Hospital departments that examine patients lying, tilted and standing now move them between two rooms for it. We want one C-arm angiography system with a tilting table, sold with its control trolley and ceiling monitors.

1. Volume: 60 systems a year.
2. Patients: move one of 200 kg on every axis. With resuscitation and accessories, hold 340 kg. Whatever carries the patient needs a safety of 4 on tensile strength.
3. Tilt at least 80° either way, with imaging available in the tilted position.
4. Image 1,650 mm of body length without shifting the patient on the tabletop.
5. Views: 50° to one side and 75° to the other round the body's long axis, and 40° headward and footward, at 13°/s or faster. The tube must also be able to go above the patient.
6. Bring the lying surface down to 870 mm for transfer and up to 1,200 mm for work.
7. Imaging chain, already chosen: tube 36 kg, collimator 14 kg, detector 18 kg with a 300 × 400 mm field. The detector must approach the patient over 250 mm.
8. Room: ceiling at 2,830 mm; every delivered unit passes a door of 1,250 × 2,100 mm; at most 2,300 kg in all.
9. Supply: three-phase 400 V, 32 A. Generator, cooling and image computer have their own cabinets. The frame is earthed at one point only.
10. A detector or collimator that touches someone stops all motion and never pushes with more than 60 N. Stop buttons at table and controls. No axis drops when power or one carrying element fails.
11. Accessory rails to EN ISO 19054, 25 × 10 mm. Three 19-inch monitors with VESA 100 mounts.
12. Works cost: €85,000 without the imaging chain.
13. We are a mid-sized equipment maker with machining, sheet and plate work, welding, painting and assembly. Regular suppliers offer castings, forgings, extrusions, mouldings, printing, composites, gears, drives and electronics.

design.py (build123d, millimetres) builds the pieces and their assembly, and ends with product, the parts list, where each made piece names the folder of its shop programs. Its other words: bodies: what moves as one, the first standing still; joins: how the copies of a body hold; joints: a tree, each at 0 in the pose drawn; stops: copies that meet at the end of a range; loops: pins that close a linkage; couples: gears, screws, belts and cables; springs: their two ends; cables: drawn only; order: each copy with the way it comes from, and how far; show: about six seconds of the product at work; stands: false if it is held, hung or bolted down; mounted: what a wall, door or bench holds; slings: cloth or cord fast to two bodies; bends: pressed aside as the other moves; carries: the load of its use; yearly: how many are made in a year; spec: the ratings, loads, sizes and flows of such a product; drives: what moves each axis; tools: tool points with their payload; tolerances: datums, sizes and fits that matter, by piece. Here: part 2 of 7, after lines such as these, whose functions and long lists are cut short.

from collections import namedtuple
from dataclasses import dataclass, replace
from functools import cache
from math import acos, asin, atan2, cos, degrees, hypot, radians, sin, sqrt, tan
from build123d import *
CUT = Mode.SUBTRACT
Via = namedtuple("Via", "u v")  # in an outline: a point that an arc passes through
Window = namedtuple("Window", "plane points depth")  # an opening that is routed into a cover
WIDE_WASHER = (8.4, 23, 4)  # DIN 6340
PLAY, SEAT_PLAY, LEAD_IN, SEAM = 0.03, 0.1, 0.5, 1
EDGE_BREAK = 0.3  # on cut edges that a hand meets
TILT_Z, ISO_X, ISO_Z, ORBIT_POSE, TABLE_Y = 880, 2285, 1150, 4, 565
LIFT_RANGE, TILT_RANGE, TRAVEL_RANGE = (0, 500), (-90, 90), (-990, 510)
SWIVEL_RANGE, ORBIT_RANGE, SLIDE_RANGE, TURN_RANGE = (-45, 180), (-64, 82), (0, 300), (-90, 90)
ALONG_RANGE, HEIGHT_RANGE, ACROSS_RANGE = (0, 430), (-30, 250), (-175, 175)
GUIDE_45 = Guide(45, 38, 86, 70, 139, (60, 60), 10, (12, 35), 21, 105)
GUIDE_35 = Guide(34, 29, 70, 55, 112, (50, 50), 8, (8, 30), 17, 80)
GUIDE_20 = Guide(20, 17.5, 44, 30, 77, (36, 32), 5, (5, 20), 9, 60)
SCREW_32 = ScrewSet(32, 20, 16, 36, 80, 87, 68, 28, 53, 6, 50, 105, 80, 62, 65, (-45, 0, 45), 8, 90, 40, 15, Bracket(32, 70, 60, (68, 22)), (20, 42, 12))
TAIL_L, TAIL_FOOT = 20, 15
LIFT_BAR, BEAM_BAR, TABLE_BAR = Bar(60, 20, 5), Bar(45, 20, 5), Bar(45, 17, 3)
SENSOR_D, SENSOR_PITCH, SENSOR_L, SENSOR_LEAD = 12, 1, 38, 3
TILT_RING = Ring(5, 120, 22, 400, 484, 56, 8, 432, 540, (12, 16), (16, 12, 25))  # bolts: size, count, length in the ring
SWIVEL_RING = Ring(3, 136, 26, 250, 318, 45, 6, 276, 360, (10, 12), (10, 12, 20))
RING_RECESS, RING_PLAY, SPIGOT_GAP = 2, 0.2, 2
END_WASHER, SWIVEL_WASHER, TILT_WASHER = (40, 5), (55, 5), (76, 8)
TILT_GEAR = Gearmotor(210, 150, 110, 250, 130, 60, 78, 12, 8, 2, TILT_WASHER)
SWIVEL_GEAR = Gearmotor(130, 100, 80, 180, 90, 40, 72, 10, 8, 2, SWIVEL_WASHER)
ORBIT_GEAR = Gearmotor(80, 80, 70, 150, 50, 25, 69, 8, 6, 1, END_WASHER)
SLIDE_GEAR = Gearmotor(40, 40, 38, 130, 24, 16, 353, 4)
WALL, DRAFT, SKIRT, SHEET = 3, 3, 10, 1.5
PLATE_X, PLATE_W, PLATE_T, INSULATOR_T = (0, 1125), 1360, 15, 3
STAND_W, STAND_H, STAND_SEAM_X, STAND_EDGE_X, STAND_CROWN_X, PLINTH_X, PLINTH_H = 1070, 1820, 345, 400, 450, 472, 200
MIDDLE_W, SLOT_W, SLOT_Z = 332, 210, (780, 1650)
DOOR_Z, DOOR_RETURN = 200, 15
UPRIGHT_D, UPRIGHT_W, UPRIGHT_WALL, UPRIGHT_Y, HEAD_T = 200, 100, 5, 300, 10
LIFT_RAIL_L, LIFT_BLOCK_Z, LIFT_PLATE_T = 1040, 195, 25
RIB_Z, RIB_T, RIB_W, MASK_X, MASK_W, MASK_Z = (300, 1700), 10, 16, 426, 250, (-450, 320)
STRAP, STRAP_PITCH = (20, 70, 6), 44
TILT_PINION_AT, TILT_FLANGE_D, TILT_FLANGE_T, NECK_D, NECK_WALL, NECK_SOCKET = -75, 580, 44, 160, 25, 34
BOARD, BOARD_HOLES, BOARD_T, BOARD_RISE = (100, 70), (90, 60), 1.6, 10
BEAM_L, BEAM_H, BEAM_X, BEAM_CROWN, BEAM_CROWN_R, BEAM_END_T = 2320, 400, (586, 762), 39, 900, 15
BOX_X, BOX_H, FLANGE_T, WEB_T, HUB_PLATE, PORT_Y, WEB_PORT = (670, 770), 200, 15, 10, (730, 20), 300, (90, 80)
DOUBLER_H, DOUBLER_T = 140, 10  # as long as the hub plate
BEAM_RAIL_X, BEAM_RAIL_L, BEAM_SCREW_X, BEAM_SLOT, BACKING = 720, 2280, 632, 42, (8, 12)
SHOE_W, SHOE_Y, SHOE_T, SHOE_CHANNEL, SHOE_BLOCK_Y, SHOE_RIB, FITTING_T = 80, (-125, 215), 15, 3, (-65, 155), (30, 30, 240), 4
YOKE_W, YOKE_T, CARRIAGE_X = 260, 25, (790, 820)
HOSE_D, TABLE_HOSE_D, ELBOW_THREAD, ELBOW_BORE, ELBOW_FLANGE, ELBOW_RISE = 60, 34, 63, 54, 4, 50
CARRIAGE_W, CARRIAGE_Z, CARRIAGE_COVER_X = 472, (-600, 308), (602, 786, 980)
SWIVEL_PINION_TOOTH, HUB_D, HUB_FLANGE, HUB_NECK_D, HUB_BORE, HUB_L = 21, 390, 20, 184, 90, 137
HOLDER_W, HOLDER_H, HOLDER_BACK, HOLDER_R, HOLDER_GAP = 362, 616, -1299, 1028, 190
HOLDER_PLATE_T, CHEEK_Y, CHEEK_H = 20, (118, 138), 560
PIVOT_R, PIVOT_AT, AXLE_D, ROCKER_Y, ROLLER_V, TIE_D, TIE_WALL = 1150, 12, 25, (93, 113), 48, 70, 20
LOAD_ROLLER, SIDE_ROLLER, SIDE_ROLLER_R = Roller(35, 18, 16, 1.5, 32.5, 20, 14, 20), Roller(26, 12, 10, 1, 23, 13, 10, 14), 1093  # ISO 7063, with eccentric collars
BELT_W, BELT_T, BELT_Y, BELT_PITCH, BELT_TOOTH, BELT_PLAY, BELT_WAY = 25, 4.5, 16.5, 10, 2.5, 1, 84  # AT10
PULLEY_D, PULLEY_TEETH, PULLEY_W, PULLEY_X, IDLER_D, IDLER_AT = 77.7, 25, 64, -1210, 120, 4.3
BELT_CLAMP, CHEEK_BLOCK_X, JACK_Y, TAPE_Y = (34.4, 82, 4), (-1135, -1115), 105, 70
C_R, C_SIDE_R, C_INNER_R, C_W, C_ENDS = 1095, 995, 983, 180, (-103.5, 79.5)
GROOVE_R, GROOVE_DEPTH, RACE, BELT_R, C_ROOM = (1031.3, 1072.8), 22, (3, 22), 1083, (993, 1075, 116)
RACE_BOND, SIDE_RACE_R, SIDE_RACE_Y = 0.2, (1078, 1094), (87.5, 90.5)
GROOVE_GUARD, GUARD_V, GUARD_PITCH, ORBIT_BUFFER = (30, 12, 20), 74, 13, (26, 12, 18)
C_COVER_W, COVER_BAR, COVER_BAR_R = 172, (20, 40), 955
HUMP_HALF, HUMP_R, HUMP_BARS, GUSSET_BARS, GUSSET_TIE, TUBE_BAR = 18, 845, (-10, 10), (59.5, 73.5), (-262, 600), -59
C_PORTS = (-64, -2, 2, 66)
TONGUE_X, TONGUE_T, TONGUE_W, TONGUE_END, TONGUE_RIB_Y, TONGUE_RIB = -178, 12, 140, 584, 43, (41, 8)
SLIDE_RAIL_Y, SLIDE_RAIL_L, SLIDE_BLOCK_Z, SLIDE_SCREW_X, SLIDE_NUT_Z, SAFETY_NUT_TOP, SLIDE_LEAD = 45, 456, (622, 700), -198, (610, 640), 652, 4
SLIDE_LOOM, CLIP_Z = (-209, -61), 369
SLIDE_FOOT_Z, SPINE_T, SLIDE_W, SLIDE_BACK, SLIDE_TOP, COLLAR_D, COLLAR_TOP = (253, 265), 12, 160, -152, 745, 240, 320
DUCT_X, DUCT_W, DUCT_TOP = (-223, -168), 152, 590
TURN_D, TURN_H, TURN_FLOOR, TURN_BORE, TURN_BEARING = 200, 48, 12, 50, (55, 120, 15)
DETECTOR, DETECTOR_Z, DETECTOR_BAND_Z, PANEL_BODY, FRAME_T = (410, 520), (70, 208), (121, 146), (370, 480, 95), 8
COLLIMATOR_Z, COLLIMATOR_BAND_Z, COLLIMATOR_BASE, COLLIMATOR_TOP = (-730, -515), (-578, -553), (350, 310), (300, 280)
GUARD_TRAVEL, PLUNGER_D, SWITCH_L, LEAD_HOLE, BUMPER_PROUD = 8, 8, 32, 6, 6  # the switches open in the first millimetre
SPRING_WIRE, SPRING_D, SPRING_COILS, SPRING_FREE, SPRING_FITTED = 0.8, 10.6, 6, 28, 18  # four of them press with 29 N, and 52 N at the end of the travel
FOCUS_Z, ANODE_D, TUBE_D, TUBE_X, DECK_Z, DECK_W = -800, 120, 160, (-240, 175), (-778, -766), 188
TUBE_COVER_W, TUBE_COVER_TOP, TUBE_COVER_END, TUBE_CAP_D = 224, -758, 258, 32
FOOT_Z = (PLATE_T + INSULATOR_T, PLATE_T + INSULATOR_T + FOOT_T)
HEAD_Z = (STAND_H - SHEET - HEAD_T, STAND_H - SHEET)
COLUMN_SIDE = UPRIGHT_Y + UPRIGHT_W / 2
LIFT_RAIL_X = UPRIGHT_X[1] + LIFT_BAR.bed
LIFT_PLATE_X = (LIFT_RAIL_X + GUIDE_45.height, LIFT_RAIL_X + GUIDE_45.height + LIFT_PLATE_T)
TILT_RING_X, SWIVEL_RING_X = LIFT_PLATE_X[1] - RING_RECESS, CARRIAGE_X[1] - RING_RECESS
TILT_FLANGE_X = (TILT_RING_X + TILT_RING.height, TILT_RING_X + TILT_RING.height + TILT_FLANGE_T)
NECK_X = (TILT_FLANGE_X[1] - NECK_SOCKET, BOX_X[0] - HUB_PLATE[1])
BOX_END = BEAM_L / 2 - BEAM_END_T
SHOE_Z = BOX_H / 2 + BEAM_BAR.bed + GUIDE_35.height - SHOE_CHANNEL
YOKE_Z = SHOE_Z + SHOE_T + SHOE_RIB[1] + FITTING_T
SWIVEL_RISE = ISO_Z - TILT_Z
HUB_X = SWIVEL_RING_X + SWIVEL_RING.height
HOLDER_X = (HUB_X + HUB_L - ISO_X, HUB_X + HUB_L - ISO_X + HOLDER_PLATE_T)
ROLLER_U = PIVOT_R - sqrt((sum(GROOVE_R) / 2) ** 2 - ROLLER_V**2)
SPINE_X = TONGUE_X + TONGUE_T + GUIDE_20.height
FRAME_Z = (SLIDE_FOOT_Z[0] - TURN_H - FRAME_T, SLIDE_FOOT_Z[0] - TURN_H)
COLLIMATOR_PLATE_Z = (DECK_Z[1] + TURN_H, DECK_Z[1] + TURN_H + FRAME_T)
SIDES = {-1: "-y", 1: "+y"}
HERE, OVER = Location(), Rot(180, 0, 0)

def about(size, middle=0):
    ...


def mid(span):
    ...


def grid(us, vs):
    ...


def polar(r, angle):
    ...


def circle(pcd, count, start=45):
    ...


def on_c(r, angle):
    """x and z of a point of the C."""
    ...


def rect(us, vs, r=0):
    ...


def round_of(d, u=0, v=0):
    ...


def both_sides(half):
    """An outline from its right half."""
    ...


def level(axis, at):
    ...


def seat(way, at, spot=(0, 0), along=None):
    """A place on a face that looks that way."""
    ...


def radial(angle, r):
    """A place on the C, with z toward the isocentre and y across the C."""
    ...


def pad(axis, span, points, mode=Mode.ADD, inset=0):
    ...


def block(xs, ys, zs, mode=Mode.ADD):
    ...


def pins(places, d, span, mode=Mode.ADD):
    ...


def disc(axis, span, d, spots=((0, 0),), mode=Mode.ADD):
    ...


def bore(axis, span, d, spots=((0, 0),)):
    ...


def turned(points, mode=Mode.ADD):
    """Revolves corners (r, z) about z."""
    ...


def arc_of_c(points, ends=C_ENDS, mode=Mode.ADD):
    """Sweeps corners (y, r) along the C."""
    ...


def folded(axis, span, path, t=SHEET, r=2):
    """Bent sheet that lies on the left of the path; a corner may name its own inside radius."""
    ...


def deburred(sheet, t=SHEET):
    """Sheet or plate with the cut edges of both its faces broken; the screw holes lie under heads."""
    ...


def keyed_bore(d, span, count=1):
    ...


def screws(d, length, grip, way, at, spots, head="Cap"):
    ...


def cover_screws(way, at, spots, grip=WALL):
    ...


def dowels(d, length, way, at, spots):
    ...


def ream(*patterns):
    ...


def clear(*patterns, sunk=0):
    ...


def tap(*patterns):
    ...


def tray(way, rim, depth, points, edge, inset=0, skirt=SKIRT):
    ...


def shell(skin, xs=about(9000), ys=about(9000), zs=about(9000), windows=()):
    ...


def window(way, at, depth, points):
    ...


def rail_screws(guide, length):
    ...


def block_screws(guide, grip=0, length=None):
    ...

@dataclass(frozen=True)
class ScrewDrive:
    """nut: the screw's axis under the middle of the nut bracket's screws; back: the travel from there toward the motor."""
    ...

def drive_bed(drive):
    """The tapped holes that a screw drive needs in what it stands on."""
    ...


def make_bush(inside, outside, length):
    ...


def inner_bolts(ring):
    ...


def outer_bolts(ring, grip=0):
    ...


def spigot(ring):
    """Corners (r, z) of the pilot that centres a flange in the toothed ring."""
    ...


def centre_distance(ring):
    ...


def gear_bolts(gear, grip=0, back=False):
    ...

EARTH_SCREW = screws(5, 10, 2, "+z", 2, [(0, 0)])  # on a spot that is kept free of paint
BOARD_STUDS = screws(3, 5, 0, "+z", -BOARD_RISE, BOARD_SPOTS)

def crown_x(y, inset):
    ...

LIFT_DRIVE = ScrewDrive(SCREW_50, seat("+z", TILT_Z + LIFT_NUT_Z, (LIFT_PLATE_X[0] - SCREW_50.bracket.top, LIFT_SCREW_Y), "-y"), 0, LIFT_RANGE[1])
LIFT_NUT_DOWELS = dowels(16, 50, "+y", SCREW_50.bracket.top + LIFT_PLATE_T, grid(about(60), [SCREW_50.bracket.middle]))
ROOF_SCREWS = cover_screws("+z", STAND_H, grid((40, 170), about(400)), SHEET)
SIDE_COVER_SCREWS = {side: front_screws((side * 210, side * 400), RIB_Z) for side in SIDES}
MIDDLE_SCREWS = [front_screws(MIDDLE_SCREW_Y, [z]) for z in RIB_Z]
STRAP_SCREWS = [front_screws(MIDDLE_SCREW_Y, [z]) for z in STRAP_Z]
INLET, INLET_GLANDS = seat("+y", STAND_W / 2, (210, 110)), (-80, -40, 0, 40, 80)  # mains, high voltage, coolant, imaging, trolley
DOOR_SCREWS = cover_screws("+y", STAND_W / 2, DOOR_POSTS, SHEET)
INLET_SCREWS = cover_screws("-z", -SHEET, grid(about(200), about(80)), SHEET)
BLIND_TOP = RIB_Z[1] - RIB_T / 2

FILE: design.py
def service_door_sheet():
    """It comes off sideways, and bares the whole electrics panel."""
    with BuildPart() as part:
        half, back = STAND_W / 2, SHEET + SEAM / 2
        folded("z", (DOOR_Z, HEAD_Z[1] - SEAM), [(STAND_SEAM_X, half - DOOR_RETURN), (STAND_SEAM_X, half), (back, half), (back, half - DOOR_RETURN)])
        with Locations(*[seat("+y", half, (STAND_SEAM_X / 2, z + k * 20)) for z in (260, 1560) for k in range(6)]):
            Box(200, 6, 10, mode=CUT)  # vents
        clear(DOOR_SCREWS)
    return part.part


def make_service_door():
    return deburred(service_door_sheet())


def make_door_post():
    return make_post(STAND_W / 2 - SHEET - COLUMN_SIDE)


def stand_roof_sheet():
    with BuildPart() as part:
        pad("z", (HEAD_Z[1], STAND_H), rect((0, STAND_SEAM_X), about(STAND_W), 3.5))
        clear(ROOF_SCREWS)
    return part.part


def make_stand_roof():
    return deburred(stand_roof_sheet())


def make_inlet():
    with BuildPart() as part:
        pad("z", (0, 18), rect(about(220), about(100), 8))
        disc("z", (18, 40), 36, grid(INLET_GLANDS, [0]))
        tap(INLET_SCREWS)
    return part.part


@cache
def stand_skin(inset):
    rim = STAND_SEAM_X + 3 * SEAM
    with BuildPart() as front:
        add(tray("+x", rim, 150, rect(about(STAND_W), (-60, STAND_H), 30), 0, inset))
        edge = STAND_W / 2 + 20
        pad("z", (-100, STAND_H + 100), [(0, -edge), (crown_x(edge, inset), -edge), Via(crown_x(0, inset), 0), (crown_x(edge, inset), edge), (0, edge)], Mode.INTERSECT)
        fillet(front.faces().filter_by(GeomType.CYLINDER).sort_by(SortBy.AREA)[-1].edges(), 20 - inset)
    with BuildPart() as plinth:
        add(tray("+x", rim, 150, rect(about(STAND_W - 2), (-58, PLINTH_H + 110)), 0, inset))
        lean = degrees(atan2(PLINTH_X - STAND_EDGE_X, PLINTH_H - PLATE_T))
        slope = Plane(Pos(PLINTH_X, 0, PLATE_T) * Rot(0, 90 - lean, 0)).offset(-inset)
        split(bisect_by=slope, keep=Keep.BOTTOM)
        flanks = plinth.faces().sort_by(Axis(slope.origin, slope.z_dir))[-1].edges().sort_by(Axis.Y)
        fillet([flanks[0], flanks[-1]], 10 - inset)
        add(front.part)
    return plinth.part


def stand_front(ys, zs, *patterns, windows=()):
    with BuildPart() as part:
        shell(stand_skin, (STAND_SEAM_X + 3 * SEAM, 600), ys, zs, windows)
        clear(*patterns)
    return part.part


LIFT_SLOT = [window("-x", STAND_CROWN_X - 10, 10.5, rect(about(SLOT_W), (SLOT_Z[0] - 30, SLOT_Z[1]), 6))]


def make_stand_head_cover():
    return stand_front((-STAND_W, -MIDDLE_W / 2 - 2 * SEAM), (FOOT_Z[0], STAND_H + 10), SIDE_COVER_SCREWS[-1])


def make_stand_foot_cover():
    return stand_front((MIDDLE_W / 2 + 2 * SEAM, STAND_W), (FOOT_Z[0], STAND_H + 10), SIDE_COVER_SCREWS[1])


def make_stand_lower_cover():
    return stand_front(about(MIDDLE_W), (FOOT_Z[0], SLOT_Z[0]), MIDDLE_SCREWS[0], STRAP_SCREWS[0])


def make_stand_slot_cover():
    return stand_front(about(MIDDLE_W), (SLOT_Z[0] + 2 * SEAM, STAND_H + 10), MIDDLE_SCREWS[1], STRAP_SCREWS[1], windows=LIFT_SLOT)


def make_cover_strap():
    """Ties a leg of the slot cover to the cover below."""
    with BuildPart() as part:
        pad("z", (-WALL - STRAP[2], -WALL), rect(*map(about, STRAP[:2]), 3))
        tap(cover_screws("+z", 0, grid([0], about(STRAP_PITCH))))
    return part.part


def make_slot_blind():
    """Coated cloth from the upper ribs to the lift carriage's mask; it folds as the carriage rises."""
    with BuildPart() as part:
        block((MASK_X, MASK_X + 1), about(MASK_W), (TILT_Z + MASK_Z[1] - 30, BLIND_TOP))
        block((MASK_X, MASK_X + 14), about(MASK_W + 50), (BLIND_TOP - 1, BLIND_TOP))
    return part.part


# ======== Lift carriage and beam: origin on the tilt axis, in the plane of the stand's back
LIFT_BLOCKS = [seat("+x", LIFT_RAIL_X, spot, "+z") for spot in grid(about(2 * UPRIGHT_Y), about(2 * LIFT_BLOCK_Z))]
LIFT_BLOCK_SCREWS = block_screws(GUIDE_45, LIFT_PLATE_T, 40).moved(*LIFT_BLOCKS)
LIFT_NUT_SCREWS = LIFT_DRIVE.bracket_screws(12, 30).moved(Pos(0, 0, -TILT_Z))
LIFT_CARRIAGE_DOWELS = LIFT_NUT_DOWELS.moved(Pos(0, 0, -TILT_Z) * LIFT_DRIVE.flange)
TILT_SEAT = seat("+x", TILT_RING_X)
TILT_FLANGE_BOLTS = outer_bolts(TILT_RING, 30).moved(Pos(0, 0, -TILT_RING.height))
TILT_BOLTS = TILT_FLANGE_BOLTS.moved(seat("+x", TILT_FLANGE_X[0]))
FLANGE_CLAMP_HOLES = screws(10, 60, 50, "+z", TILT_FLANGE_T, circle(380, 4))  # they hold the flange on the mill
TILT_PINION_SPOT = polar(centre_distance(TILT_RING), TILT_PINION_AT)
TILT_MOTOR = seat("+x", LIFT_PLATE_X[0], TILT_PINION_SPOT, "+z")
TILT_SHAFT = seat("+x", LIFT_PLATE_X[0], TILT_PINION_SPOT) * Rot(0, 0, TILT_PINION_AT + 180 / TILT_RING.pinion_teeth)
TILT_MOTOR_BOLTS = gear_bolts(TILT_GEAR, 12).moved(TILT_MOTOR)
TILT_SENSOR = TILT_SEAT * Pos(0, TILT_RING.outer_pcd / 2 + 16, TILT_RING.step - 1)
MASK_SCREWS = [cover_screws(way, z, grid([mid(LIFT_PLATE_X)], (40, 100) if z < 0 else about(120)), SHEET) for way, z in zip(("-z", "+z"), MASK_Z)]
BEAM_RAILS = [turn * seat("+z", BOX_H / 2 + BEAM_BAR.bed, (BEAM_RAIL_X, 0), "+y") for turn in (HERE, OVER)]
BEAM_NUT = seat("-y", 0, (BEAM_SCREW_X, BOX_H / 2 + SCREW_32.side / 2))
TRAVEL_DRIVE = ScrewDrive(SCREW_32, BEAM_NUT, TRAVEL_RANGE[1], TRAVEL_RANGE[1] - TRAVEL_RANGE[0])
ALONG_DRIVE = ScrewDrive(SCREW_32, Pos(0, TABLE_Y, 0) * OVER * BEAM_NUT, 0, ALONG_RANGE[1])
BEAM_END_BOLTS = screws(6, 20, 8, "+y", BOX_END + 8, grid(about(50, mid(BOX_X)), about(BOX_H - FLANGE_T)))
BEAM_FRONT_SCREWS = cover_screws("+z", BEAM_H / 2, grid([BEAM_X[1] - 14], about(BEAM_L - BEAM_END_T)), SHEET).moved(HERE, OVER)
BEAM_BACK_SCREWS = cover_screws("-x", BEAM_X[0], grid([BEAM_L / 2 - BEAM_END_T / 2], about(300)), SHEET)
BEAM_POSTS = grid([130], about(120))
BEAM_POST_SCREWS = cover_screws("-x", BEAM_X[0], BEAM_POSTS, SHEET)
BEAM_BOARD = seat("-x", BOX_X[0] - BOARD_RISE, (560, 0))
BEAM_EARTH = seat("-x", BOX_X[0], (450, -50))
WEB_PORTS = grid(about(2 * PORT_Y), [0])
BEAM_ELBOWS = [seat("-x", BEAM_X[0], spot, "-z") for spot in WEB_PORTS]
C_BLOCKS = [Pos(0, y) * rail for rail in BEAM_RAILS for y in SHOE_BLOCK_Y]  # the shoes of each carriage reach toward the other one
SHOE_SCREWS = {side: block_screws(GUIDE_35, SHOE_T - SHOE_CHANNEL, 25).moved(*(Pos(0, side * y) * BEAM_RAILS[0] for y in SHOE_BLOCK_Y)) for side in SIDES}
SHOE_NUT_SCREWS = TRAVEL_DRIVE.bracket_screws(SHOE_T, 30)
YOKE_BOLTS = screws(12, 45, YOKE_T + FITTING_T, "+z", YOKE_Z + YOKE_T, grid([BEAM_RAIL_X], (-57, -19, 19, 57)))
YOKE_DOWELS = dowels(16, 45, "+z", YOKE_Z + YOKE_T, grid([BEAM_RAIL_X], about(174)))
SLOT_LIPS = [Pos(BEAM_RAIL_X, 0, z) for z in about(BEAM_H - SHEET)]


def make_lift_carriage():
    with BuildPart() as part:
        side, high = UPRIGHT_Y + GUIDE_45.block_w / 2 + 2, LIFT_BLOCK_Z + 65
        low, top = MASK_Z[0] + SHEET, MASK_Z[1] - SHEET
        lower = [(-side, -high - 25, 20), (-80, -high - 25, 30), (-25, low, 10), (210, low, 20), (270, -high, 30), (side, -high, 20)]
        pad("x", LIFT_PLATE_X, [*lower, (side, high, 20), (150, high, 30), (90, top, 10), (-90, top, 10), (-150, high, 30), (-side, high, 20)])
        bore("x", LIFT_PLATE_X, TILT_RING.bore - 20)
        pins([TILT_SEAT], TILT_RING.race_d + RING_PLAY, (0, RING_RECESS), CUT)
        bore("x", LIFT_PLATE_X, TILT_GEAR.pilot + SEAT_PLAY, [TILT_PINION_SPOT])
        pins([TILT_SENSOR], SENSOR_D, (-SENSOR_L, 0), CUT)
        clear(LIFT_BLOCK_SCREWS)
        clear(LIFT_NUT_SCREWS, TILT_MOTOR_BOLTS, sunk=20)
        ream(LIFT_CARRIAGE_DOWELS)
        tap(inner_bolts(TILT_RING).moved(TILT_SEAT), *MASK_SCREWS)
    return part.part


def make_upper_mask():
    with BuildPart() as part:
        folded("y", about(MASK_W), [(MASK_X, SEAM), (MASK_X, MASK_Z[1]), (LIFT_PLATE_X[0], MASK_Z[1])])
        bore("x", about(10, MASK_X), NECK_D + 6)
        clear(MASK_SCREWS[1])
    return part.part


def make_mask_bracket():
    with BuildPart() as part:
        folded("y", (0, MASK_W / 2 - 5), [(LIFT_PLATE_X[0], MASK_Z[0]), (MASK_X - SHEET, MASK_Z[0]), (MASK_X - SHEET, MASK_Z[0] + 40)])
        clear(MASK_SCREWS[0])
    return part.part


def make_lower_mask():
    with BuildPart() as part:
        pad("x", (MASK_X - SHEET, MASK_X), rect(about(MASK_W), (SLOT_Z[0] - TILT_Z - LIFT_RANGE[1] - 10, 0), 3))
        bore("x", about(10, MASK_X), NECK_D + 6)
    return part.part


def make_tilt_flange():
    """z along the tilt axis, from the face that lies on the ring. Its socket is bored to suit the neck."""
    with BuildPart() as part:
        socket, rim = (NECK_D + PLAY) / 2, TILT_FLANGE_D / 2
        turned([(socket, SPIGOT_GAP - TILT_RING.step), *spigot(TILT_RING), (rim, 0), (rim, TILT_FLANGE_T), (socket, TILT_FLANGE_T)])
        clear(TILT_FLANGE_BOLTS, sunk=TILT_FLANGE_T)
        clear(FLANGE_CLAMP_HOLES)
    return part.part


def make_cable_clamp():
    """Grips the loom where it enters the tilt neck, so that it twists only in its free length behind."""
    with BuildPart() as part:
        r = NECK_D / 2 - NECK_WALL
        turned([(35, -25), (r - 1, -25), (r + 0.3, -20), (r + 0.3, 0), (r + 8, 0), (r + 8, 6), (35, 6)])
    return part.part


def make_tilt_neck():
    with BuildPart() as part:
        disc("x", NECK_X, NECK_D)
        bore("x", NECK_X, NECK_D - 2 * NECK_WALL)
    return part.part


def web_openings(span):
    """The neck's bore and the cable ports. These are short and round-ended: the webs carry the table's torque past them."""
    bore("x", span, NECK_D - 2 * NECK_WALL)
    r, reach = WEB_PORT[1] / 2, (WEB_PORT[0] - WEB_PORT[1]) / 2
    for y, z in WEB_PORTS:
        pad("x", span, [(y - reach, z - r), (y + reach, z - r), Via(y + reach + r, z), (y + reach, z + r), (y - reach, z + r), Via(y - reach - r, z)], CUT)


def make_hub_plate():
    with BuildPart() as part:
        span = (BOX_X[0] - HUB_PLATE[1], BOX_X[0])
        pad("x", span, rect(about(HUB_PLATE[0]), about(BOX_H - 10), 20))
        web_openings(span)
    return part.part


def make_web_doubler():
    """Thickens the front web round its openings, as the hub plate does at the back."""
    with BuildPart() as part:
        pad("x", (0, DOUBLER_T), rect(about(HUB_PLATE[0]), about(DOUBLER_H), 20))
        web_openings((0, DOUBLER_T))
    return part.part


def make_beam_web():
    with BuildPart() as part:
        pad("x", (0, WEB_T), rect(about(2 * BOX_END), about(BOX_H - 2 * FLANGE_T)))
        web_openings((0, WEB_T))
        tap(BOARD_STUDS.moved(Pos(-BOX_X[0], 0) * BEAM_BOARD), EARTH_SCREW.moved(Pos(-BOX_X[0], 0) * BEAM_EARTH))
    return part.part


def beam_flange(drive, zs):
    """It reaches back under the two ends of its screw."""
    with BuildPart() as part:
        pad("z", zs, rect(BOX_X, about(2 * BOX_END)))
        for place, reach in ((drive.head, (-drive.size.block_l, 125)), (drive.tail, (-85, TAIL_L + 10))):
            ys = sorted((place * Pos(0, 0, z)).position.Y for z in reach)
            pad("z", zs, rect((BEAM_SCREW_X - drive.size.side / 2 - 2, mid(BOX_X)), ys, 8))
        drive_bed(drive)
        tap(BEAM_END_BOLTS.moved(HERE, OVER))
    return part.part


def make_upper_flange():
    return beam_flange(TRAVEL_DRIVE, (BOX_H / 2 - FLANGE_T, BOX_H / 2))


def make_lower_flange():
    return beam_flange(ALONG_DRIVE, (-BOX_H / 2, FLANGE_T - BOX_H / 2))


def make_post(length):
    """Welded on at z = 0, tapped for a cover screw at its top."""
    with BuildPart() as part:
        disc("z", (0, length), 14)
        tap(cover_screws("+z", length + SHEET, [(0, 0)], SHEET))
    return part.part


def make_beam_post():
    return make_post(BOX_X[0] - HUB_PLATE[1] - BEAM_X[0] - SHEET)


def make_beam_end():
    with BuildPart() as part:
        low, high = about(BEAM_H)
        section = [(BEAM_X[0], low, 4), (BEAM_X[1], low, 7), (BEAM_X[1] + BEAM_CROWN, 0, BEAM_CROWN_R + 20), (BEAM_X[1], high, 7), (BEAM_X[0], high, 4)]
        pad("y", (BOX_END, BEAM_L / 2), section, inset=SHEET)
        clear(BEAM_END_BOLTS, sunk=10)
        tap(BEAM_FRONT_SCREWS, BEAM_BACK_SCREWS)
    return part.part


def beam_front_sheet():
    with BuildPart() as part:
        (low, high), slot = about(BEAM_H), BEAM_RAIL_X + BEAM_SLOT / 2
        folded("y", about(BEAM_L), [(slot, low), (BEAM_X[1], low, 4), (BEAM_X[1] + BEAM_CROWN, 0, BEAM_CROWN_R), (BEAM_X[1], high, 4), (slot, high)])
        clear(BEAM_FRONT_SCREWS)
    return part.part


def make_beam_front_cover():
    return deburred(beam_front_sheet())


def beam_back_sheet():
    with BuildPart() as part:
        (low, high), slot = about(BEAM_H), BEAM_RAIL_X - BEAM_SLOT / 2
        folded("y", (SEAM / 2, BEAM_L / 2), [(slot, high), (BEAM_X[0], high), (BEAM_X[0], low), (slot, low)])
        bore("x", about(10, BEAM_X[0]), NECK_D + 4)
        pins(BEAM_ELBOWS, ELBOW_THREAD + 0.5, about(10), CUT)
        clear(BEAM_BACK_SCREWS, BEAM_POST_SCREWS)
    return part.part


def make_beam_back_cover():
    return deburred(beam_back_sheet())


def rib_outline(x=BEAM_RAIL_X, y=0):
    """Pointed at both ends, to part the slot's lips."""
    (left, right), (head, foot), nose = about(SHOE_RIB[0], x), about(SHOE_RIB[2], y), 25
    return [(x, head, 3), (right, head + nose, 20), (right, foot - nose, 20), (x, foot, 3), (left, foot - nose, 20), (left, head + nose, 20)]


def make_slot_lip():
    """It grips the cover's edge, and meets its mate in the middle of the slot."""
    with BuildPart() as part:
        edge, length = BEAM_SLOT / 2, about(2 * BOX_END)
        block((0, edge), length, about(SHEET))
        block((edge - SHEET, edge + 6), length, about(3 * SHEET))
        block((edge, edge + 6), length, about(SHEET), CUT)
        for y in (0, TABLE_Y):
            pad("z", about(SHEET), rib_outline(0, y), CUT)
    return part.part


def make_cover_backing():
    """The front cover lies on it along the whole beam."""
    with BuildPart() as part:
        block((0, BACKING[0]), about(2 * BOX_END), about(BACKING[1]))
    return part.part


def make_shoe(side=-1):
    """Its guide blocks lie in a channel."""
    with BuildPart() as part:
        ys = sorted(side * y for y in SHOE_Y)
        pad("z", (SHOE_Z, SHOE_Z + SHOE_T), rect(about(SHOE_W, BEAM_RAIL_X), ys, 4))
        block(about(GUIDE_35.block_w + SEAT_PLAY, BEAM_RAIL_X), ys, (SHOE_Z, SHOE_Z + SHOE_CHANNEL), CUT)
        clear(SHOE_SCREWS[side])
    return part.part


def make_driven_shoe():
    with BuildPart() as part:
        add(make_shoe(1))
        back, root = BEAM_SCREW_X - SCREW_32.flange_d / 2 - 3, BEAM_RAIL_X - SHOE_W / 2
        pad("z", (SHOE_Z, SHOE_Z + SHOE_T), [(root, -70), (root, 70), (back, 30, 5), (back, -30, 5)])
        clear(SHOE_NUT_SCREWS)
    return part.part


def make_shoe_rib():
    with BuildPart() as part:
        pad("z", (SHOE_Z + SHOE_T, YOKE_Z - FITTING_T), rib_outline())
        tap(YOKE_BOLTS)
        ream(YOKE_DOWELS)
    return part.part


def make_fitting_strip():
    """Ground to the gap that is measured between yoke and rib, so that the bolts don't strain the guides."""
    with BuildPart() as part:
        pad("z", (YOKE_Z - FITTING_T, YOKE_Z), rib_outline())
        clear(YOKE_BOLTS, replace(YOKE_DOWELS, grip=YOKE_DOWELS.length))
    return part.part


def make_yoke():
    with BuildPart() as part:
        back, half = BEAM_RAIL_X - 25, YOKE_W / 2
        pad("z", (YOKE_Z, YOKE_Z + YOKE_T), [(back, -half, 10), (CARRIAGE_X[0], -half), (CARRIAGE_X[0], half), (back, half, 10)])
        clear(YOKE_BOLTS)
        ream(YOKE_DOWELS)
    return part.part


# ======== C carriage: origin on the swivel axis, in the plane of the stand's back
SWIVEL_SEAT = seat("+x", SWIVEL_RING_X)
SWIVEL_PINION_AT = SWIVEL_PINION_TOOTH * 360 / SWIVEL_RING.teeth
SWIVEL_PINION_SPOT = polar(centre_distance(SWIVEL_RING), SWIVEL_PINION_AT)
SWIVEL_MOTOR = seat("+x", CARRIAGE_X[0], SWIVEL_PINION_SPOT, "-y")
SWIVEL_SHAFT = seat("+x", CARRIAGE_X[0], SWIVEL_PINION_SPOT) * Rot(0, 0, SWIVEL_PINION_AT + 180 / SWIVEL_RING.pinion_teeth)
SWIVEL_MOTOR_BOLTS = gear_bolts(SWIVEL_GEAR, 20).moved(SWIVEL_MOTOR)
SWIVEL_SENSOR = SWIVEL_SEAT * Pos(*polar(SWIVEL_RING.outer_pcd / 2 + 10, 140), SWIVEL_RING.step - 1)
FRONT_POSTS = grid(about(390), (-535, 115))
HOOD_POSTS, PAN_POSTS = grid(about(360), (-30, 60)), grid(about(300), [-535])
CARRIAGE_COVER_SCREWS = cover_screws("+x", CARRIAGE_COVER_X[2], FRONT_POSTS)
HOOD_SCREWS, PAN_SCREWS = (cover_screws("-x", CARRIAGE_COVER_X[0], spots) for spots in (HOOD_POSTS, PAN_POSTS))
HOOD_ELBOW = seat("-x", CARRIAGE_COVER_X[0], (-90, 15), "-y")
CARRIAGE_PORT = (-165, 190)
C_HOSE_AT, C_HOSE_SLOPE = (130, 240), 30  # the hose leaves forward and upward, and follows the holder over the top when the C turns over
CARRIAGE_ELBOW = Pos(CARRIAGE_COVER_X[1], CARRIAGE_W / 2) * Rot(0, 0, -DRAFT) * seat("+y", 0, C_HOSE_AT) * Rot(0, 0, -C_HOSE_SLOPE)
CARRIAGE_BOARD = seat("+x", CARRIAGE_X[1] + BOARD_RISE, (0, -470))
CARRIAGE_EARTH = seat("+x", CARRIAGE_X[1], (30, 245))
CARRIAGE_BUFFER, BUFFER_STEM = Pos(CARRIAGE_COVER_X[1], -CARRIAGE_W / 2, -492) * Rot(0, 0, DRAFT) * seat("-y", 0, (32, 0)), 20
CLAMP_HOLES = screws(10, 40, CARRIAGE_X[1] - CARRIAGE_X[0], "+x", CARRIAGE_X[1], grid(about(380), (-190, -450)))  # they take the transport locks, and hold the plate on the mill
CARRIAGE_OUTLINE = rect(about(CARRIAGE_W), CARRIAGE_Z, 26)
CARRIAGE_WINDOWS = [
    window("+x", CARRIAGE_COVER_X[2], 6, round_of(HUB_NECK_D + 12)),
    window("+y", CARRIAGE_W / 2, 14, round_of(ELBOW_THREAD + 1, CARRIAGE_ELBOW.position.X, CARRIAGE_ELBOW.position.Z)),
]
HOOD_WINDOWS = [Window(Plane(HOOD_ELBOW), round_of(ELBOW_THREAD + 1), 6)]
BEAM_GAP = about(BEAM_H + 10, -SWIVEL_RISE)


def make_carriage_plate():
    with BuildPart() as part:
        pad("x", CARRIAGE_X, rect(about(430), (-560, 270), 20))
        bore("x", CARRIAGE_X, SWIVEL_RING.bore - 20)
        pins([SWIVEL_SEAT], SWIVEL_RING.race_d + RING_PLAY, (0, RING_RECESS), CUT)
        pad("x", CARRIAGE_X, rect(about(280), (-410, -220), 40), CUT)
        bore("x", CARRIAGE_X, ELBOW_BORE, [CARRIAGE_PORT])
        bore("x", CARRIAGE_X, SWIVEL_GEAR.pilot + SEAT_PLAY, [SWIVEL_PINION_SPOT])
        pins([SWIVEL_SENSOR], SENSOR_D, (-SENSOR_L, 0), CUT)
        clear(SWIVEL_MOTOR_BOLTS, sunk=20)
        clear(CLAMP_HOLES)
        tap(inner_bolts(SWIVEL_RING).moved(SWIVEL_SEAT), BOARD_STUDS.moved(CARRIAGE_BOARD), EARTH_SCREW.moved(CARRIAGE_EARTH))
    return part.part


def make_front_post():
    return make_post(CARRIAGE_COVER_X[2] - WALL - CARRIAGE_X[1])


def make_back_post():
    return make_post(CARRIAGE_X[0] - CARRIAGE_COVER_X[0] - WALL)


def carriage_skin(inset):
    return tray("+x", CARRIAGE_COVER_X[1], CARRIAGE_COVER_X[2] - CARRIAGE_COVER_X[1], CARRIAGE_OUTLINE, 14, inset)


@cache
def carriage_back_skin(inset):
    (back, rim, _), (low, top) = CARRIAGE_COVER_X, CARRIAGE_Z
    far, lean = rim + 60, tan(radians(DRAFT))
    with BuildPart() as body:
        pad("y", about(2 * CARRIAGE_W), [(far, low - 60 * lean), (far, top + 60 * lean), (back + 85, top - 99 * lean, 45), (back, 150, 250), (back, low + (rim - back) * lean, 35)], inset=inset)
        for side, way in SIDES.items():
            split(bisect_by=Plane(Pos(rim, side * CARRIAGE_W / 2) * Rot(0, 0, side * DRAFT) * seat(way, -side * inset)), keep=Keep.BOTTOM)
        flanks = body.faces().sort_by(Axis.Y)
        fillet([e for e in flanks[0].edges() + flanks[-1].edges() if e.center().X < rim], 26 - inset)
        split(bisect_by=level("x", rim + SKIRT), keep=Keep.BOTTOM)
    return body.part


def make_carriage_cover():
    with BuildPart() as part:
        shell(carriage_skin, xs=(CARRIAGE_COVER_X[1], ISO_X), windows=CARRIAGE_WINDOWS)
        clear(CARRIAGE_COVER_SCREWS)
        pins([CARRIAGE_BUFFER], BUFFER_STEM, about(4 * WALL), CUT)
    return part.part


def make_carriage_buffer():
    with BuildPart() as part:
        stem = BUFFER_STEM / 2 + 0.3
        turned([(0, -8), (stem - 1, -8), (stem, -5), (stem, 0), (22, 0), (22, 14, 10), (0, 14)])
    return part.part


def make_carriage_hood():
    with BuildPart() as part:
        shell(carriage_back_skin, xs=(0, CARRIAGE_COVER_X[1] - SEAM), zs=(BEAM_GAP[1], ISO_Z), windows=HOOD_WINDOWS)
        clear(HOOD_SCREWS)
    return part.part


def make_carriage_pan():
    with BuildPart() as part:
        shell(carriage_back_skin, xs=(0, CARRIAGE_COVER_X[1] - SEAM), zs=(-ISO_Z, BEAM_GAP[0]))
        clear(PAN_SCREWS)
    return part.part


# ======== C holder: origin at the isocentre
HUB_SEAT = seat("+x", HUB_X - ISO_X)
HUB_FLANGE_BOLTS = outer_bolts(SWIVEL_RING, HUB_FLANGE).moved(Pos(0, 0, -SWIVEL_RING.height))
HUB_BOLTS = screws(12, 40, HOLDER_PLATE_T, "+z", HUB_L + HOLDER_PLATE_T, circle(140, 8, 22.5))
HUB_DOWELS = dowels(10, 40, "+z", HUB_L + HOLDER_PLATE_T, circle(140, 2, 90))
CHEEK_BOLTS = screws(10, 30, 10, "-x", HOLDER_X[1] - 10, grid([mid(CHEEK_Y)], (-240, -120, 0, 120, 240)))
PIVOTS = [on_c(PIVOT_R, angle) for angle in about(2 * PIVOT_AT)]
ROCKERS = [turn * Rot(0, angle, 0) * seat("+y", ROCKER_Y[0], (-PIVOT_R, 0)) for turn in (HERE, OVER) for angle in about(2 * PIVOT_AT)]
ROCKER_T = ROCKER_Y[1] - ROCKER_Y[0]
LOAD_SEATS = [seat("-z", 0, spot) for spot in grid([ROLLER_U], about(2 * ROLLER_V))]
SIDE_SEAT = seat("+x", PIVOT_R - SIDE_ROLLER_R, (0, SIDE_RACE_Y[1] + SIDE_ROLLER.d / 2 + PLAY - ROCKER_Y[0]))
GUARD_U = PIVOT_R - sqrt(mid(GROOVE_R) ** 2 - GUARD_V**2)
GUARD_SEATS = {side: Pos(GUARD_U, side * GUARD_V) * Rot(0, 0, 90 - 90 * side) for side in SIDES}  # y away from the rollers
GUARD_SCREWS = screws(6, 30, ROCKER_T, "+z", ROCKER_T, grid(about(GUARD_PITCH), [0]))
GUARD_FACE = seat("+y", GROOVE_GUARD[1] / 2, (0, ORBIT_BUFFER[1] / 2 - GROOVE_GUARD[2]))
TIE_BOLTS = screws(10, 30, 9, "+z", 9, [polar((TIE_D - TIE_WALL) / 2, 72 * k) for k in range(1, 5)])
IDLERS = [on_c(BELT_R + 2 * BELT_T + IDLER_D / 2, angle) for angle in about(2 * IDLER_AT)]
AXLE_END = CHEEK_Y[1] - 0.5
AXLE_BOLT = screws(8, 20, END_WASHER[1] + 0.5, "+y", CHEEK_Y[1] + END_WASHER[1], [(0, 0)])

CHEEK_BLOCK_BOLTS = screws(8, 35, HOLDER_PLATE_T, "+y", CHEEK_Y[1], grid([mid(CHEEK_BLOCK_X)], about(30)))
JACK_SCREW = screws(8, 70, 15, "+x", PULLEY_X + ORBIT_GEAR.side / 2 + 70, [(JACK_Y, 0)])
ORBIT_SENSOR = seat("+x", -C_R - 2, (-TAPE_Y, 0))
ORBIT_MOTOR = seat("-y", CHEEK_Y[0] - ORBIT_GEAR.depth, (PULLEY_X, 0), "-z")
ORBIT_MOTOR_BOLTS = gear_bolts(ORBIT_GEAR, HOLDER_PLATE_T + WIDE_WASHER[2], back=True).moved(ORBIT_MOTOR)
CAP_SPOTS = [(-1235, 0), *grid([-1082], about(CHEEK_H - 28))]
CAP_STUDS = screws(5, 8, 0, "+y", CHEEK_Y[1], CAP_SPOTS)
CAP_SCREWS = cover_screws("+y", HOLDER_W / 2, CAP_SPOTS)
WRAP_SCREWS = cover_screws("+z", HOLDER_H / 2, grid([mid(HOLDER_X)], about(120)), SHEET)


def hub_section(stock=0):
    """A cone on a flange; stock is what the foundry leaves on its two faces and in its bore."""
    neck, foot = HUB_NECK_D / 2, SPIGOT_GAP - SWIVEL_RING.step - stock
    under = [(HUB_D / 2 - foot / (HUB_FLANGE + 2), foot)] if stock else [*spigot(SWIVEL_RING), (HUB_D / 2, 0)]
    outside = [*under, (HUB_D / 2 - 1, HUB_FLANGE + 2), (neck + 58, HUB_FLANGE + 2, 10), (neck + 3, 72, 25), (neck, HUB_L + stock)]
    return outside, [(HUB_BORE / 2 - stock / 10, HUB_L + stock), (HUB_BORE / 2 + 2, HUB_L - 38, 6), (neck - 20, HUB_L - 48, 8), (neck - 17, 62, 20), (neck + 48, 0), (neck + 48 - foot / 7, foot)]


def make_swivel_hub():
    with BuildPart() as part:
        outside, inside = hub_section()
        turned(outside + inside)
        clear(HUB_FLANGE_BOLTS, sunk=5)
        tap(HUB_BOLTS)
        ream(HUB_DOWELS)
    return part.part


def make_holder_base():
    with BuildPart() as part:
        top, tab = HOLDER_H / 2 - SHEET, HOLDER_GAP / 2 - 10
        corner = [(CHEEK_Y[1] + 4, CHEEK_H / 2, 5), (tab + 15, CHEEK_H / 2, 10), (tab, top, 5)]
        pad("x", HOLDER_X, both_sides([(y, -z, r) for y, z, r in reversed(corner)] + corner))
        bore("x", HOLDER_X, HUB_BORE)
        clear(HUB_BOLTS.moved(HUB_SEAT))
        ream(HUB_DOWELS.moved(HUB_SEAT))
        clear(CHEEK_BOLTS.moved(HERE, OVER), sunk=12)
        tap(WRAP_SCREWS.moved(HERE, OVER))
    return part.part


def make_holder_cheek():
    with BuildPart() as part:
        half, r = CHEEK_H / 2, C_R + 3
        tip = -sqrt(r**2 - half**2)
        pad("y", CHEEK_Y, [(HOLDER_X[1], -half), (tip, -half, 10), Via(-r, 0), (tip, half, 10), (HOLDER_X[1], half)])
        bore("y", CHEEK_Y, AXLE_D, PIVOTS + IDLERS)
        bore("y", CHEEK_Y, 80, grid([-1188], about(320)))
        pins(ORBIT_MOTOR_BOLTS.seats, ORBIT_GEAR.bolt + 6, (-ORBIT_MOTOR_BOLTS.grip, 0), CUT)  # the motor shifts to tension its belts
        clear(CHEEK_BLOCK_BOLTS)
        tap(CAP_STUDS, CHEEK_BOLTS)
    return part.part


def make_rocker():
    """Origin on its pivot, x toward the isocentre. Either end takes a groove guard."""
    with BuildPart() as part:
        tip, wide, floor, gap = ROLLER_U + 15, GUARD_V + 7, SIDE_SEAT.position.X, SIDE_ROLLER.d / 2 + 3
        half = [(-TIE_D / 2, 30, 20), (ROLLER_U - 18, wide, 20), (tip, wide, 6), (tip, gap, 4), (floor, gap, 2)]
        pad("z", (0, ROCKER_T), half + [(u, -v, r) for u, v, r in reversed(half)])
        pad("z", (0, ROCKER_T), rect((floor - SIDE_ROLLER.grip - 21, floor - SIDE_ROLLER.grip), about(30), 3), CUT)  # for the side roller's nut
        bore("z", (0, ROCKER_T), AXLE_D)
        pins(LOAD_SEATS, LOAD_ROLLER.eccentric, (-LOAD_ROLLER.grip, 0), CUT)
        pins([SIDE_SEAT], SIDE_ROLLER.eccentric, (-SIDE_ROLLER.grip, 0), CUT)
        clear(TIE_BOLTS, sunk=ROCKER_T)
        clear(GUARD_SCREWS.moved(*GUARD_SEATS.values()))
    return part.part


def make_rocker_tie():
    """It joins two rockers into a bogie, and takes the moment of their overhung rollers."""
    with BuildPart() as part:
        span = (-2 * ROCKER_Y[0], 0)
        disc("z", span, TIE_D)
        bore("z", span, TIE_D - 2 * TIE_WALL)
        tap(TIE_BOLTS.moved(HERE, Pos(0, 0, span[0]) * OVER))
    return part.part


def make_cam_roller(roller):
    """Turning its eccentric sets it to the race."""
    with BuildPart() as part:
        disc("z", (-roller.stud_l, 0), roller.stud)
        disc("z", (-roller.eccentric_l, 0), roller.eccentric - PLAY)
        disc("z", (0, 1), roller.eccentric + 6)
        disc("z", (1, 1 + roller.width), roller.d)
        pad("z", (roller.width - 4, 1 + roller.width), circle(0.45 * roller.stud, 6), CUT)
    return part.part


def make_holder_axle():
    """It runs through both cheeks, and carries a bogie or an idler."""
    with BuildPart() as part:
        disc("z", about(2 * AXLE_END), AXLE_D - PLAY)
        chamfer(part.edges().filter_by(GeomType.CIRCLE), 2 * LEAD_IN)
        tap(AXLE_BOLT.moved(Rot(90, 0, 0), Rot(-90, 0, 0)))
    return part.part


def make_idler_spacer():
    return make_bush(AXLE_D + 1, AXLE_D + 5, CHEEK_Y[0] - PULLEY_W / 2)


def make_jack_screw():
    """Threaded up to its head, ISO 4017."""
    with BuildPart() as part:
        disc("z", (-JACK_SCREW.length, 0), JACK_SCREW.d)
        chamfer(part.edges().sort_by(Axis.Z)[0], 0.6)
        pad("z", (0, 5.3), circle(15, 6, 0))
    return part.part


def make_cheek_block():
    """On one cheek it takes the screw that tensions the belts, on the other the C's read head."""
    with BuildPart() as part:
        block(CHEEK_BLOCK_X, (TAPE_Y - 14, CHEEK_Y[0]), about(50))
        bore("x", CHEEK_BLOCK_X, SENSOR_D, [(TAPE_Y, 0)])
        tap(JACK_SCREW, CHEEK_BLOCK_BOLTS)
    return part.part


def make_orbit_pulley():
    with BuildPart() as part:
        disc("z", (0, PULLEY_W), PULLEY_D)
        with PolarLocations(PULLEY_D / 2, PULLEY_TEETH):
            Box(2 * BELT_TOOTH, 5.5, 2 * PULLEY_W, mode=CUT)
        edges = [0, *(z for track in about(2 * BELT_Y, PULLEY_W / 2) for z in about(BELT_W + BELT_PLAY, track)), PULLEY_W]
        for span in zip(edges[::2], edges[1::2]):
            disc("z", span, PULLEY_D + 12)  # flanges
        keyed_bore(ORBIT_GEAR.shaft_d, (0, PULLEY_W))
    return part.part


def belt_loop_side(grow):
    """Off the C, round an idler, 225 degrees round the pulley, and back by the other idler."""
    (x, z), pulley, idler = IDLERS[1], PULLEY_D / 2 + grow, IDLER_D / 2 + BELT_T - grow
    leaves = degrees(atan2(z, x - PULLEY_X) + acos((pulley + idler) / hypot(x - PULLEY_X, z)))
    (u, v), turn = polar(pulley, leaves), [(x + dx, z + dz) for dx, dz in (polar(idler, a) for a in (-IDLER_AT, -60, leaves - 180))]
    upper = [turn[0], Via(*turn[1]), turn[2], (PULLEY_X + u, v)]
    return [*upper, Via(PULLEY_X - pulley, 0), *(Via(p[0], -p[1]) if isinstance(p, Via) else (p[0], -p[1]) for p in reversed(upper))]


def make_belt_loop():
    """The stretch of an orbit belt that is in the drive at the moment."""
    with BuildPart() as part:
        pad("y", about(BELT_W), belt_loop_side(0) + belt_loop_side(BELT_T)[::-1])
    return part.part


def holder_skin(inset):
    half = HOLDER_H / 2
    tip = -sqrt(HOLDER_R**2 - half**2)
    points = [(HOLDER_BACK, -half, 16), (tip, -half, 16), Via(-HOLDER_R, 0), (tip, half, 16), (HOLDER_BACK, half, 16)]
    return tray("+y", HOLDER_GAP / 2, (HOLDER_W - HOLDER_GAP) / 2, points, 10, inset)


def make_holder_cap():
    with BuildPart() as part:
        shell(holder_skin, ys=(HOLDER_GAP / 2, HOLDER_W))
        clear(CAP_SCREWS)
    return part.part


def make_groove_guard():
    """Fills the C's groove where it runs into the holder, so that no finger is drawn to the rollers.
    It carries the buffer that the C's steel end plate meets just past the end of the orbit."""
    with BuildPart() as part:
        block(*map(about, GROOVE_GUARD[:2]), (-GROOVE_GUARD[2], 0))
        tap(GUARD_SCREWS)
    return part.part


def make_orbit_buffer():
    with BuildPart() as part:
        pad("z", (0, ORBIT_BUFFER[2]), rect(*map(about, ORBIT_BUFFER[:2]), 2))
    return part.part


def holder_wrap_sheet():
    with BuildPart() as part:
        half = HOLDER_H / 2
        folded("y", about(HOLDER_GAP - 2 * SEAM), [(-sqrt((C_R + 4) ** 2 - half**2), half), (HOLDER_BACK, half), (HOLDER_BACK, 40)])
        bore("x", about(10, HOLDER_BACK), HUB_NECK_D + 6)
        clear(WRAP_SCREWS)
    return part.part


def make_holder_wrap():
    return deburred(holder_wrap_sheet())


# ======== C with tube and detector: origin at the isocentre, z along the central ray
C_HOLLOW = rect(about(C_ROOM[2]), C_ROOM[:2])
C_BOTTOM, C_TOP = (Rot(0, angle, 0) * seat(way, 0, along="-x") for angle, way in zip(C_ENDS, ("-z", "+z")))  # x outward along the end face
END_BOLTS = screws(10, 35, TONGUE_T, "+z", TONGUE_T, [*grid([1013], about(146)), *grid([1084], about(110))])
WEIGHT_BOLTS = [screws(6, 20, C_W / 2 - GROOVE_DEPTH - C_ROOM[2] / 2, way, side * (C_W / 2 - GROOVE_DEPTH), [(1043, -50), (1061, -30)], "Button") for side, way in SIDES.items()]
C_BUFFERS = [radial(C_ENDS[1] - 0.8, C_R) * OVER * Pos(0, y) for y in about(144)]
BELTS = [Pos(0, y) for y in about(2 * BELT_Y)]
BELT_CLAMPS = [radial(end - side * degrees((30 + 4 * BELT_PITCH * k) / (BELT_R + 3.5)), BELT_R + BELT_T) * OVER for side, end in zip(SIDES, C_ENDS) for k in range(3)]
BELT_SCREWS = screws(6, 16, BELT_CLAMP[2] + BELT_T, "+z", BELT_CLAMP[2], grid([0], about(70)), "Button")
BAR_BOLTS = screws(6, 50, COVER_BAR[1], "+z", COVER_BAR[1], grid([0], about(30)))
*COVER_BARS, TONGUE_FOOT = [radial(angle, C_INNER_R - 0.05) for angle in HUMP_BARS + GUSSET_BARS]
TUBE_COVER_BAR = radial(TUBE_BAR, C_INNER_R - 0.05)
C_EARTH = radial(C_PORTS[0] - 4, C_INNER_R - 0.05)
BAR_HOLE = C_INNER_R - 0.05 - COVER_BAR_R
TIE_BAR = Pos(GUSSET_TIE[0], 0, GUSSET_TIE[1] - BAR_HOLE)
BRIDGE_SPOTS = [(p.X, p.Z) for p in ((C_BOTTOM * Pos(r, 0, TONGUE_T / 2)).position for r in (835, 975))]
BRIDGE_STUDS = [screws(5, 8, 0, way, side * DECK_W / 2, BRIDGE_SPOTS) for side, way in SIDES.items()]


def side_screws(width, spots):
    return {side: cover_screws(way, side * width / 2, spots) for side, way in SIDES.items()}


HUMP_SCREWS = side_screws(C_COVER_W, [on_c(COVER_BAR_R, angle) for angle in HUMP_BARS])
GUSSET_SCREWS = side_screws(C_COVER_W, [*(on_c(COVER_BAR_R, angle) for angle in GUSSET_BARS), GUSSET_TIE])
TUBE_COVER_SCREWS = side_screws(TUBE_COVER_W, [on_c(COVER_BAR_R, TUBE_BAR), *BRIDGE_SPOTS])
HUMP_ELBOW = seat("+y", C_COVER_W / 2, on_c(915, C_PORTS[1]), "-z")
TOP_CAP_SCREWS = screws(5, 16, 6, "+z", TONGUE_T + 6, grid([1060], about(140)), "Button").moved(C_TOP)
TUBE_CAP_SCREWS = screws(5, 16, 6, "+z", TONGUE_T + 6, grid([1050], about(80)), "Button").moved(C_BOTTOM)

SLIDE_BLOCKS = [seat("-x", SPINE_X, spot, "+z") for spot in grid(about(2 * SLIDE_RAIL_Y), SLIDE_BLOCK_Z)]
SLIDE_BLOCK_SCREWS = block_screws(GUIDE_20, TONGUE_T, 18).moved(*SLIDE_BLOCKS)
SLIDE_RAILS = [seat("-x", SPINE_X, (y, TONGUE_END - SLIDE_RANGE[1] - 1 + SLIDE_RAIL_L / 2), "+z") for y in about(2 * SLIDE_RAIL_Y)]
SLIDE_RAIL_SCREWS = rail_screws(GUIDE_20, SLIDE_RAIL_L).moved(*SLIDE_RAILS)
SLIDE_MOTOR = Pos(SLIDE_SCREW_X, 0, SLIDE_FOOT_Z[1] + SLIDE_GEAR.depth)
SLIDE_MOTOR_BOLTS = gear_bolts(SLIDE_GEAR, SLIDE_FOOT_Z[1] - SLIDE_FOOT_Z[0], back=True).moved(SLIDE_MOTOR)
SLIDE_BUFFER = SLIDE_NUT_Z[0] - SLIDE_RANGE[1] - SLIDE_MOTOR.position.Z
SLIDE_NUT_SCREWS = screws(5, 20, TONGUE_T, "+x", TONGUE_X + TONGUE_T, grid(about(28), about(16, mid(SLIDE_NUT_Z))))
DUCT_SCREWS = [cover_screws(way, side * DUCT_W / 2, grid((-205, -180), [mid(SLIDE_FOOT_Z)]), SHEET) for side, way in SIDES.items()]
CLIP_SCREW = cover_screws("-y", -DUCT_W / 2, [(SLIDE_LOOM[0] + 17, CLIP_Z)], SHEET)
SLIDE_COVER_SCREWS = side_screws(SLIDE_W, grid([SPINE_X + SPINE_T / 2], (300, 680)))

DETECTOR_TURN, COLLIMATOR_TURN = seat("-z", SLIDE_FOOT_Z[0], along="-y"), seat("+z", DECK_Z[1])
STATOR_LEAD = Pos(0, -82)
TURN_BEARING_TOP = TURN_FLOOR + TURN_BEARING[2] + 1
TURN_MOUNT = screws(6, 25, 12, "-z", -12, circle(164, 4))
TURN_OUTER_SCREWS = screws(5, 20, 9, "+z", TURN_FLOOR + 9, circle(106, 6, 0))
TURN_HUB_SCREWS = screws(5, 20, 12, "+z", TURN_BEARING_TOP + 12, circle(67, 6, 0))
TURN_OUTPUT = screws(6, 16, 4, "+z", TURN_H + 4, circle(104, 4), "Button")
DETECTOR_BOLTS = screws(6, 20, FRAME_T, "+z", FRAME_Z[1], grid(about(280), about(380)), "Button")
DETECTOR_COVER_SCREWS = screws(5, 10, WALL, "+z", DETECTOR_Z[1], grid(about(280), about(300)), "Button")
FACE_SCREWS = cover_screws("-z", DETECTOR_Z[0], grid(about(PANEL_BODY[0] - 22), about(PANEL_BODY[1] - 60)))
GRID_W, GRID_Z, GRID_CATCH = 320, (88, 96), -234
COLLIMATOR_BOLTS = screws(6, 20, FRAME_T, "-z", COLLIMATOR_PLATE_Z[0], grid(about(120), about(226)))
SKIRT_SCREWS = cover_screws("+z", COLLIMATOR_BAND_Z[0], grid(about(246), about(160)))
COLLIMATOR_CAP_SCREWS = cover_screws("+z", COLLIMATOR_Z[1], grid(about(200), about(180)))
TUBE_BOLTS = screws(8, 20, 10, "-z", DECK_Z[0] - 10, grid(about(230), about(174)))
FACE_SWITCHES, CAP_SWITCHES = ([pattern.seats[k] * Pos(0, 0, -WALL) for k in (3, 2, 0, 1)] for pattern in (FACE_SCREWS, COLLIMATOR_CAP_SCREWS))  # z outward from the cover's inside
PLUNGER_SCREW, PLUNGER_COLLAR = cover_screws("+z", WALL, [(0, 0)]), (-36, -33)
SWITCH_Z = (-SPRING_FITTED - SWITCH_L, -SPRING_FITTED)
BUMPER_LEAD = seat("+y", 0, (0, SWITCH_Z[0] - LEAD_HOLE))
DECK_PORT = (-88, 72)
GUARD_TERMINAL = (0, 14, FRAME_Z[0] - LEAD_HOLE)


def c_section(stock=0):
    """Corners (y, r); stock is what the extrusion has on the seats of the races, which are milled after rolling."""
    flank, floor, inner, outer = C_W / 2, C_W / 2 - GROOVE_DEPTH, GROOVE_R[0] + stock, GROOVE_R[1] - stock
    bed, shoulder = SIDE_RACE_Y[0] - RACE_BOND + stock, SIDE_RACE_R[0] - RACE_BOND + stock
    seats = [(flank, inner), (floor, inner), (floor, outer), (flank, outer), (flank, shoulder), (bed, shoulder), (bed, C_R)]
    broken = [
        (flank, inner - EDGE_BREAK), (flank - EDGE_BREAK, inner), (floor, inner), (floor, outer), (flank - EDGE_BREAK, outer), (flank, outer + EDGE_BREAK),
        (flank, shoulder - EDGE_BREAK), (flank - EDGE_BREAK, shoulder), (bed, shoulder), (bed, C_R - EDGE_BREAK), (bed - EDGE_BREAK, C_R),
    ]
    return both_sides([
        (25, C_INNER_R), (50, C_INNER_R + 2), (72, C_INNER_R + 6), (flank - 2, C_SIDE_R - 1), (flank, C_SIDE_R + 2),
        *(seats if stock else broken),
        (BELT_WAY / 2 + EDGE_BREAK, C_R), (BELT_WAY / 2, C_R - EDGE_BREAK), (BELT_WAY / 2, BELT_R),
    ])


def make_c_profile():
    with BuildPart() as part:
        arc_of_c(c_section())
        arc_of_c(C_HOLLOW, mode=CUT)
        pins([radial(angle, C_INNER_R) for angle in C_PORTS], 50, (-14, 2), CUT)
        clear(*(bolts.moved(C_BOTTOM, C_TOP) for bolts in WEIGHT_BOLTS))
        tap(END_BOLTS.moved(C_BOTTOM, C_TOP), BELT_SCREWS.moved(*BELT_CLAMPS), BAR_BOLTS.moved(*COVER_BARS, TONGUE_FOOT, TUBE_COVER_BAR), EARTH_SCREW.moved(C_EARTH))
    return part.part


def make_race(r):
    """Bonded with epoxy to a milled wall of the groove."""
    with BuildPart() as part:
        arc_of_c(rect(about(RACE[1]), about(RACE[0], r)))
    return part.part


def make_inner_race():
    return make_race(GROOVE_R[0] + RACE_BOND + RACE[0] / 2)


def make_outer_race():
    return make_race(GROOVE_R[1] - RACE_BOND - RACE[0] / 2)


def make_side_race():
    with BuildPart() as part:
        arc_of_c(rect(about(RACE[0]), SIDE_RACE_R))
    return part.part


def make_orbit_tape():
    with BuildPart() as part:
        arc_of_c(rect(about(10, -TAPE_Y), (C_R, C_R + 1)), (-ORBIT_POSE - ORBIT_RANGE[1] - 2, -ORBIT_POSE - ORBIT_RANGE[0] + 2))
    return part.part


def make_c_buffer():
    with BuildPart() as part:
        turned([(0, -1), (8, -1), (8, 7, 3), (0, 7)])
        bore("y", about(C_W), 2 * C_R, [(0, -C_R)])  # pressed on, its foot follows the back of the C
    return part.part


def make_belt_comb():
    """It lies under the belts, with its four bars between their teeth."""
    with BuildPart() as part:
        span = (-BELT_T, BELT_TOOTH - BELT_T)
        pad("z", span, rect(*map(about, BELT_CLAMP[:2]), 3))
        for x, y in grid((-BELT_PITCH, 0, BELT_PITCH), about(2 * BELT_Y)):
            pad("z", span, rect(about(5.6, x), about(BELT_W + 1, y), 0.5), CUT)
        clear(BELT_SCREWS)
    return part.part


def make_orbit_belt():
    """One of two, either of which holds the C. It lies on the C's back with its teeth inward, and each end is gripped over twelve teeth."""
    comb = make_belt_comb()
    with BuildPart() as part:
        arc_of_c(rect(about(BELT_W), (BELT_R, BELT_R + BELT_T)), (C_ENDS[0] + 0.3, C_ENDS[1] - 0.3))
        with Locations(*[BELTS[0] * place * Pos(0, 0, z) for place in BELT_CLAMPS for z in (0, -1)]):
            add(comb, mode=CUT)
    return part.part


def make_belt_clamp():
    with BuildPart() as part:
        pad("z", (0, BELT_CLAMP[2]), rect(*map(about, BELT_CLAMP[:2]), 3))
        clear(BELT_SCREWS)
    return part.part
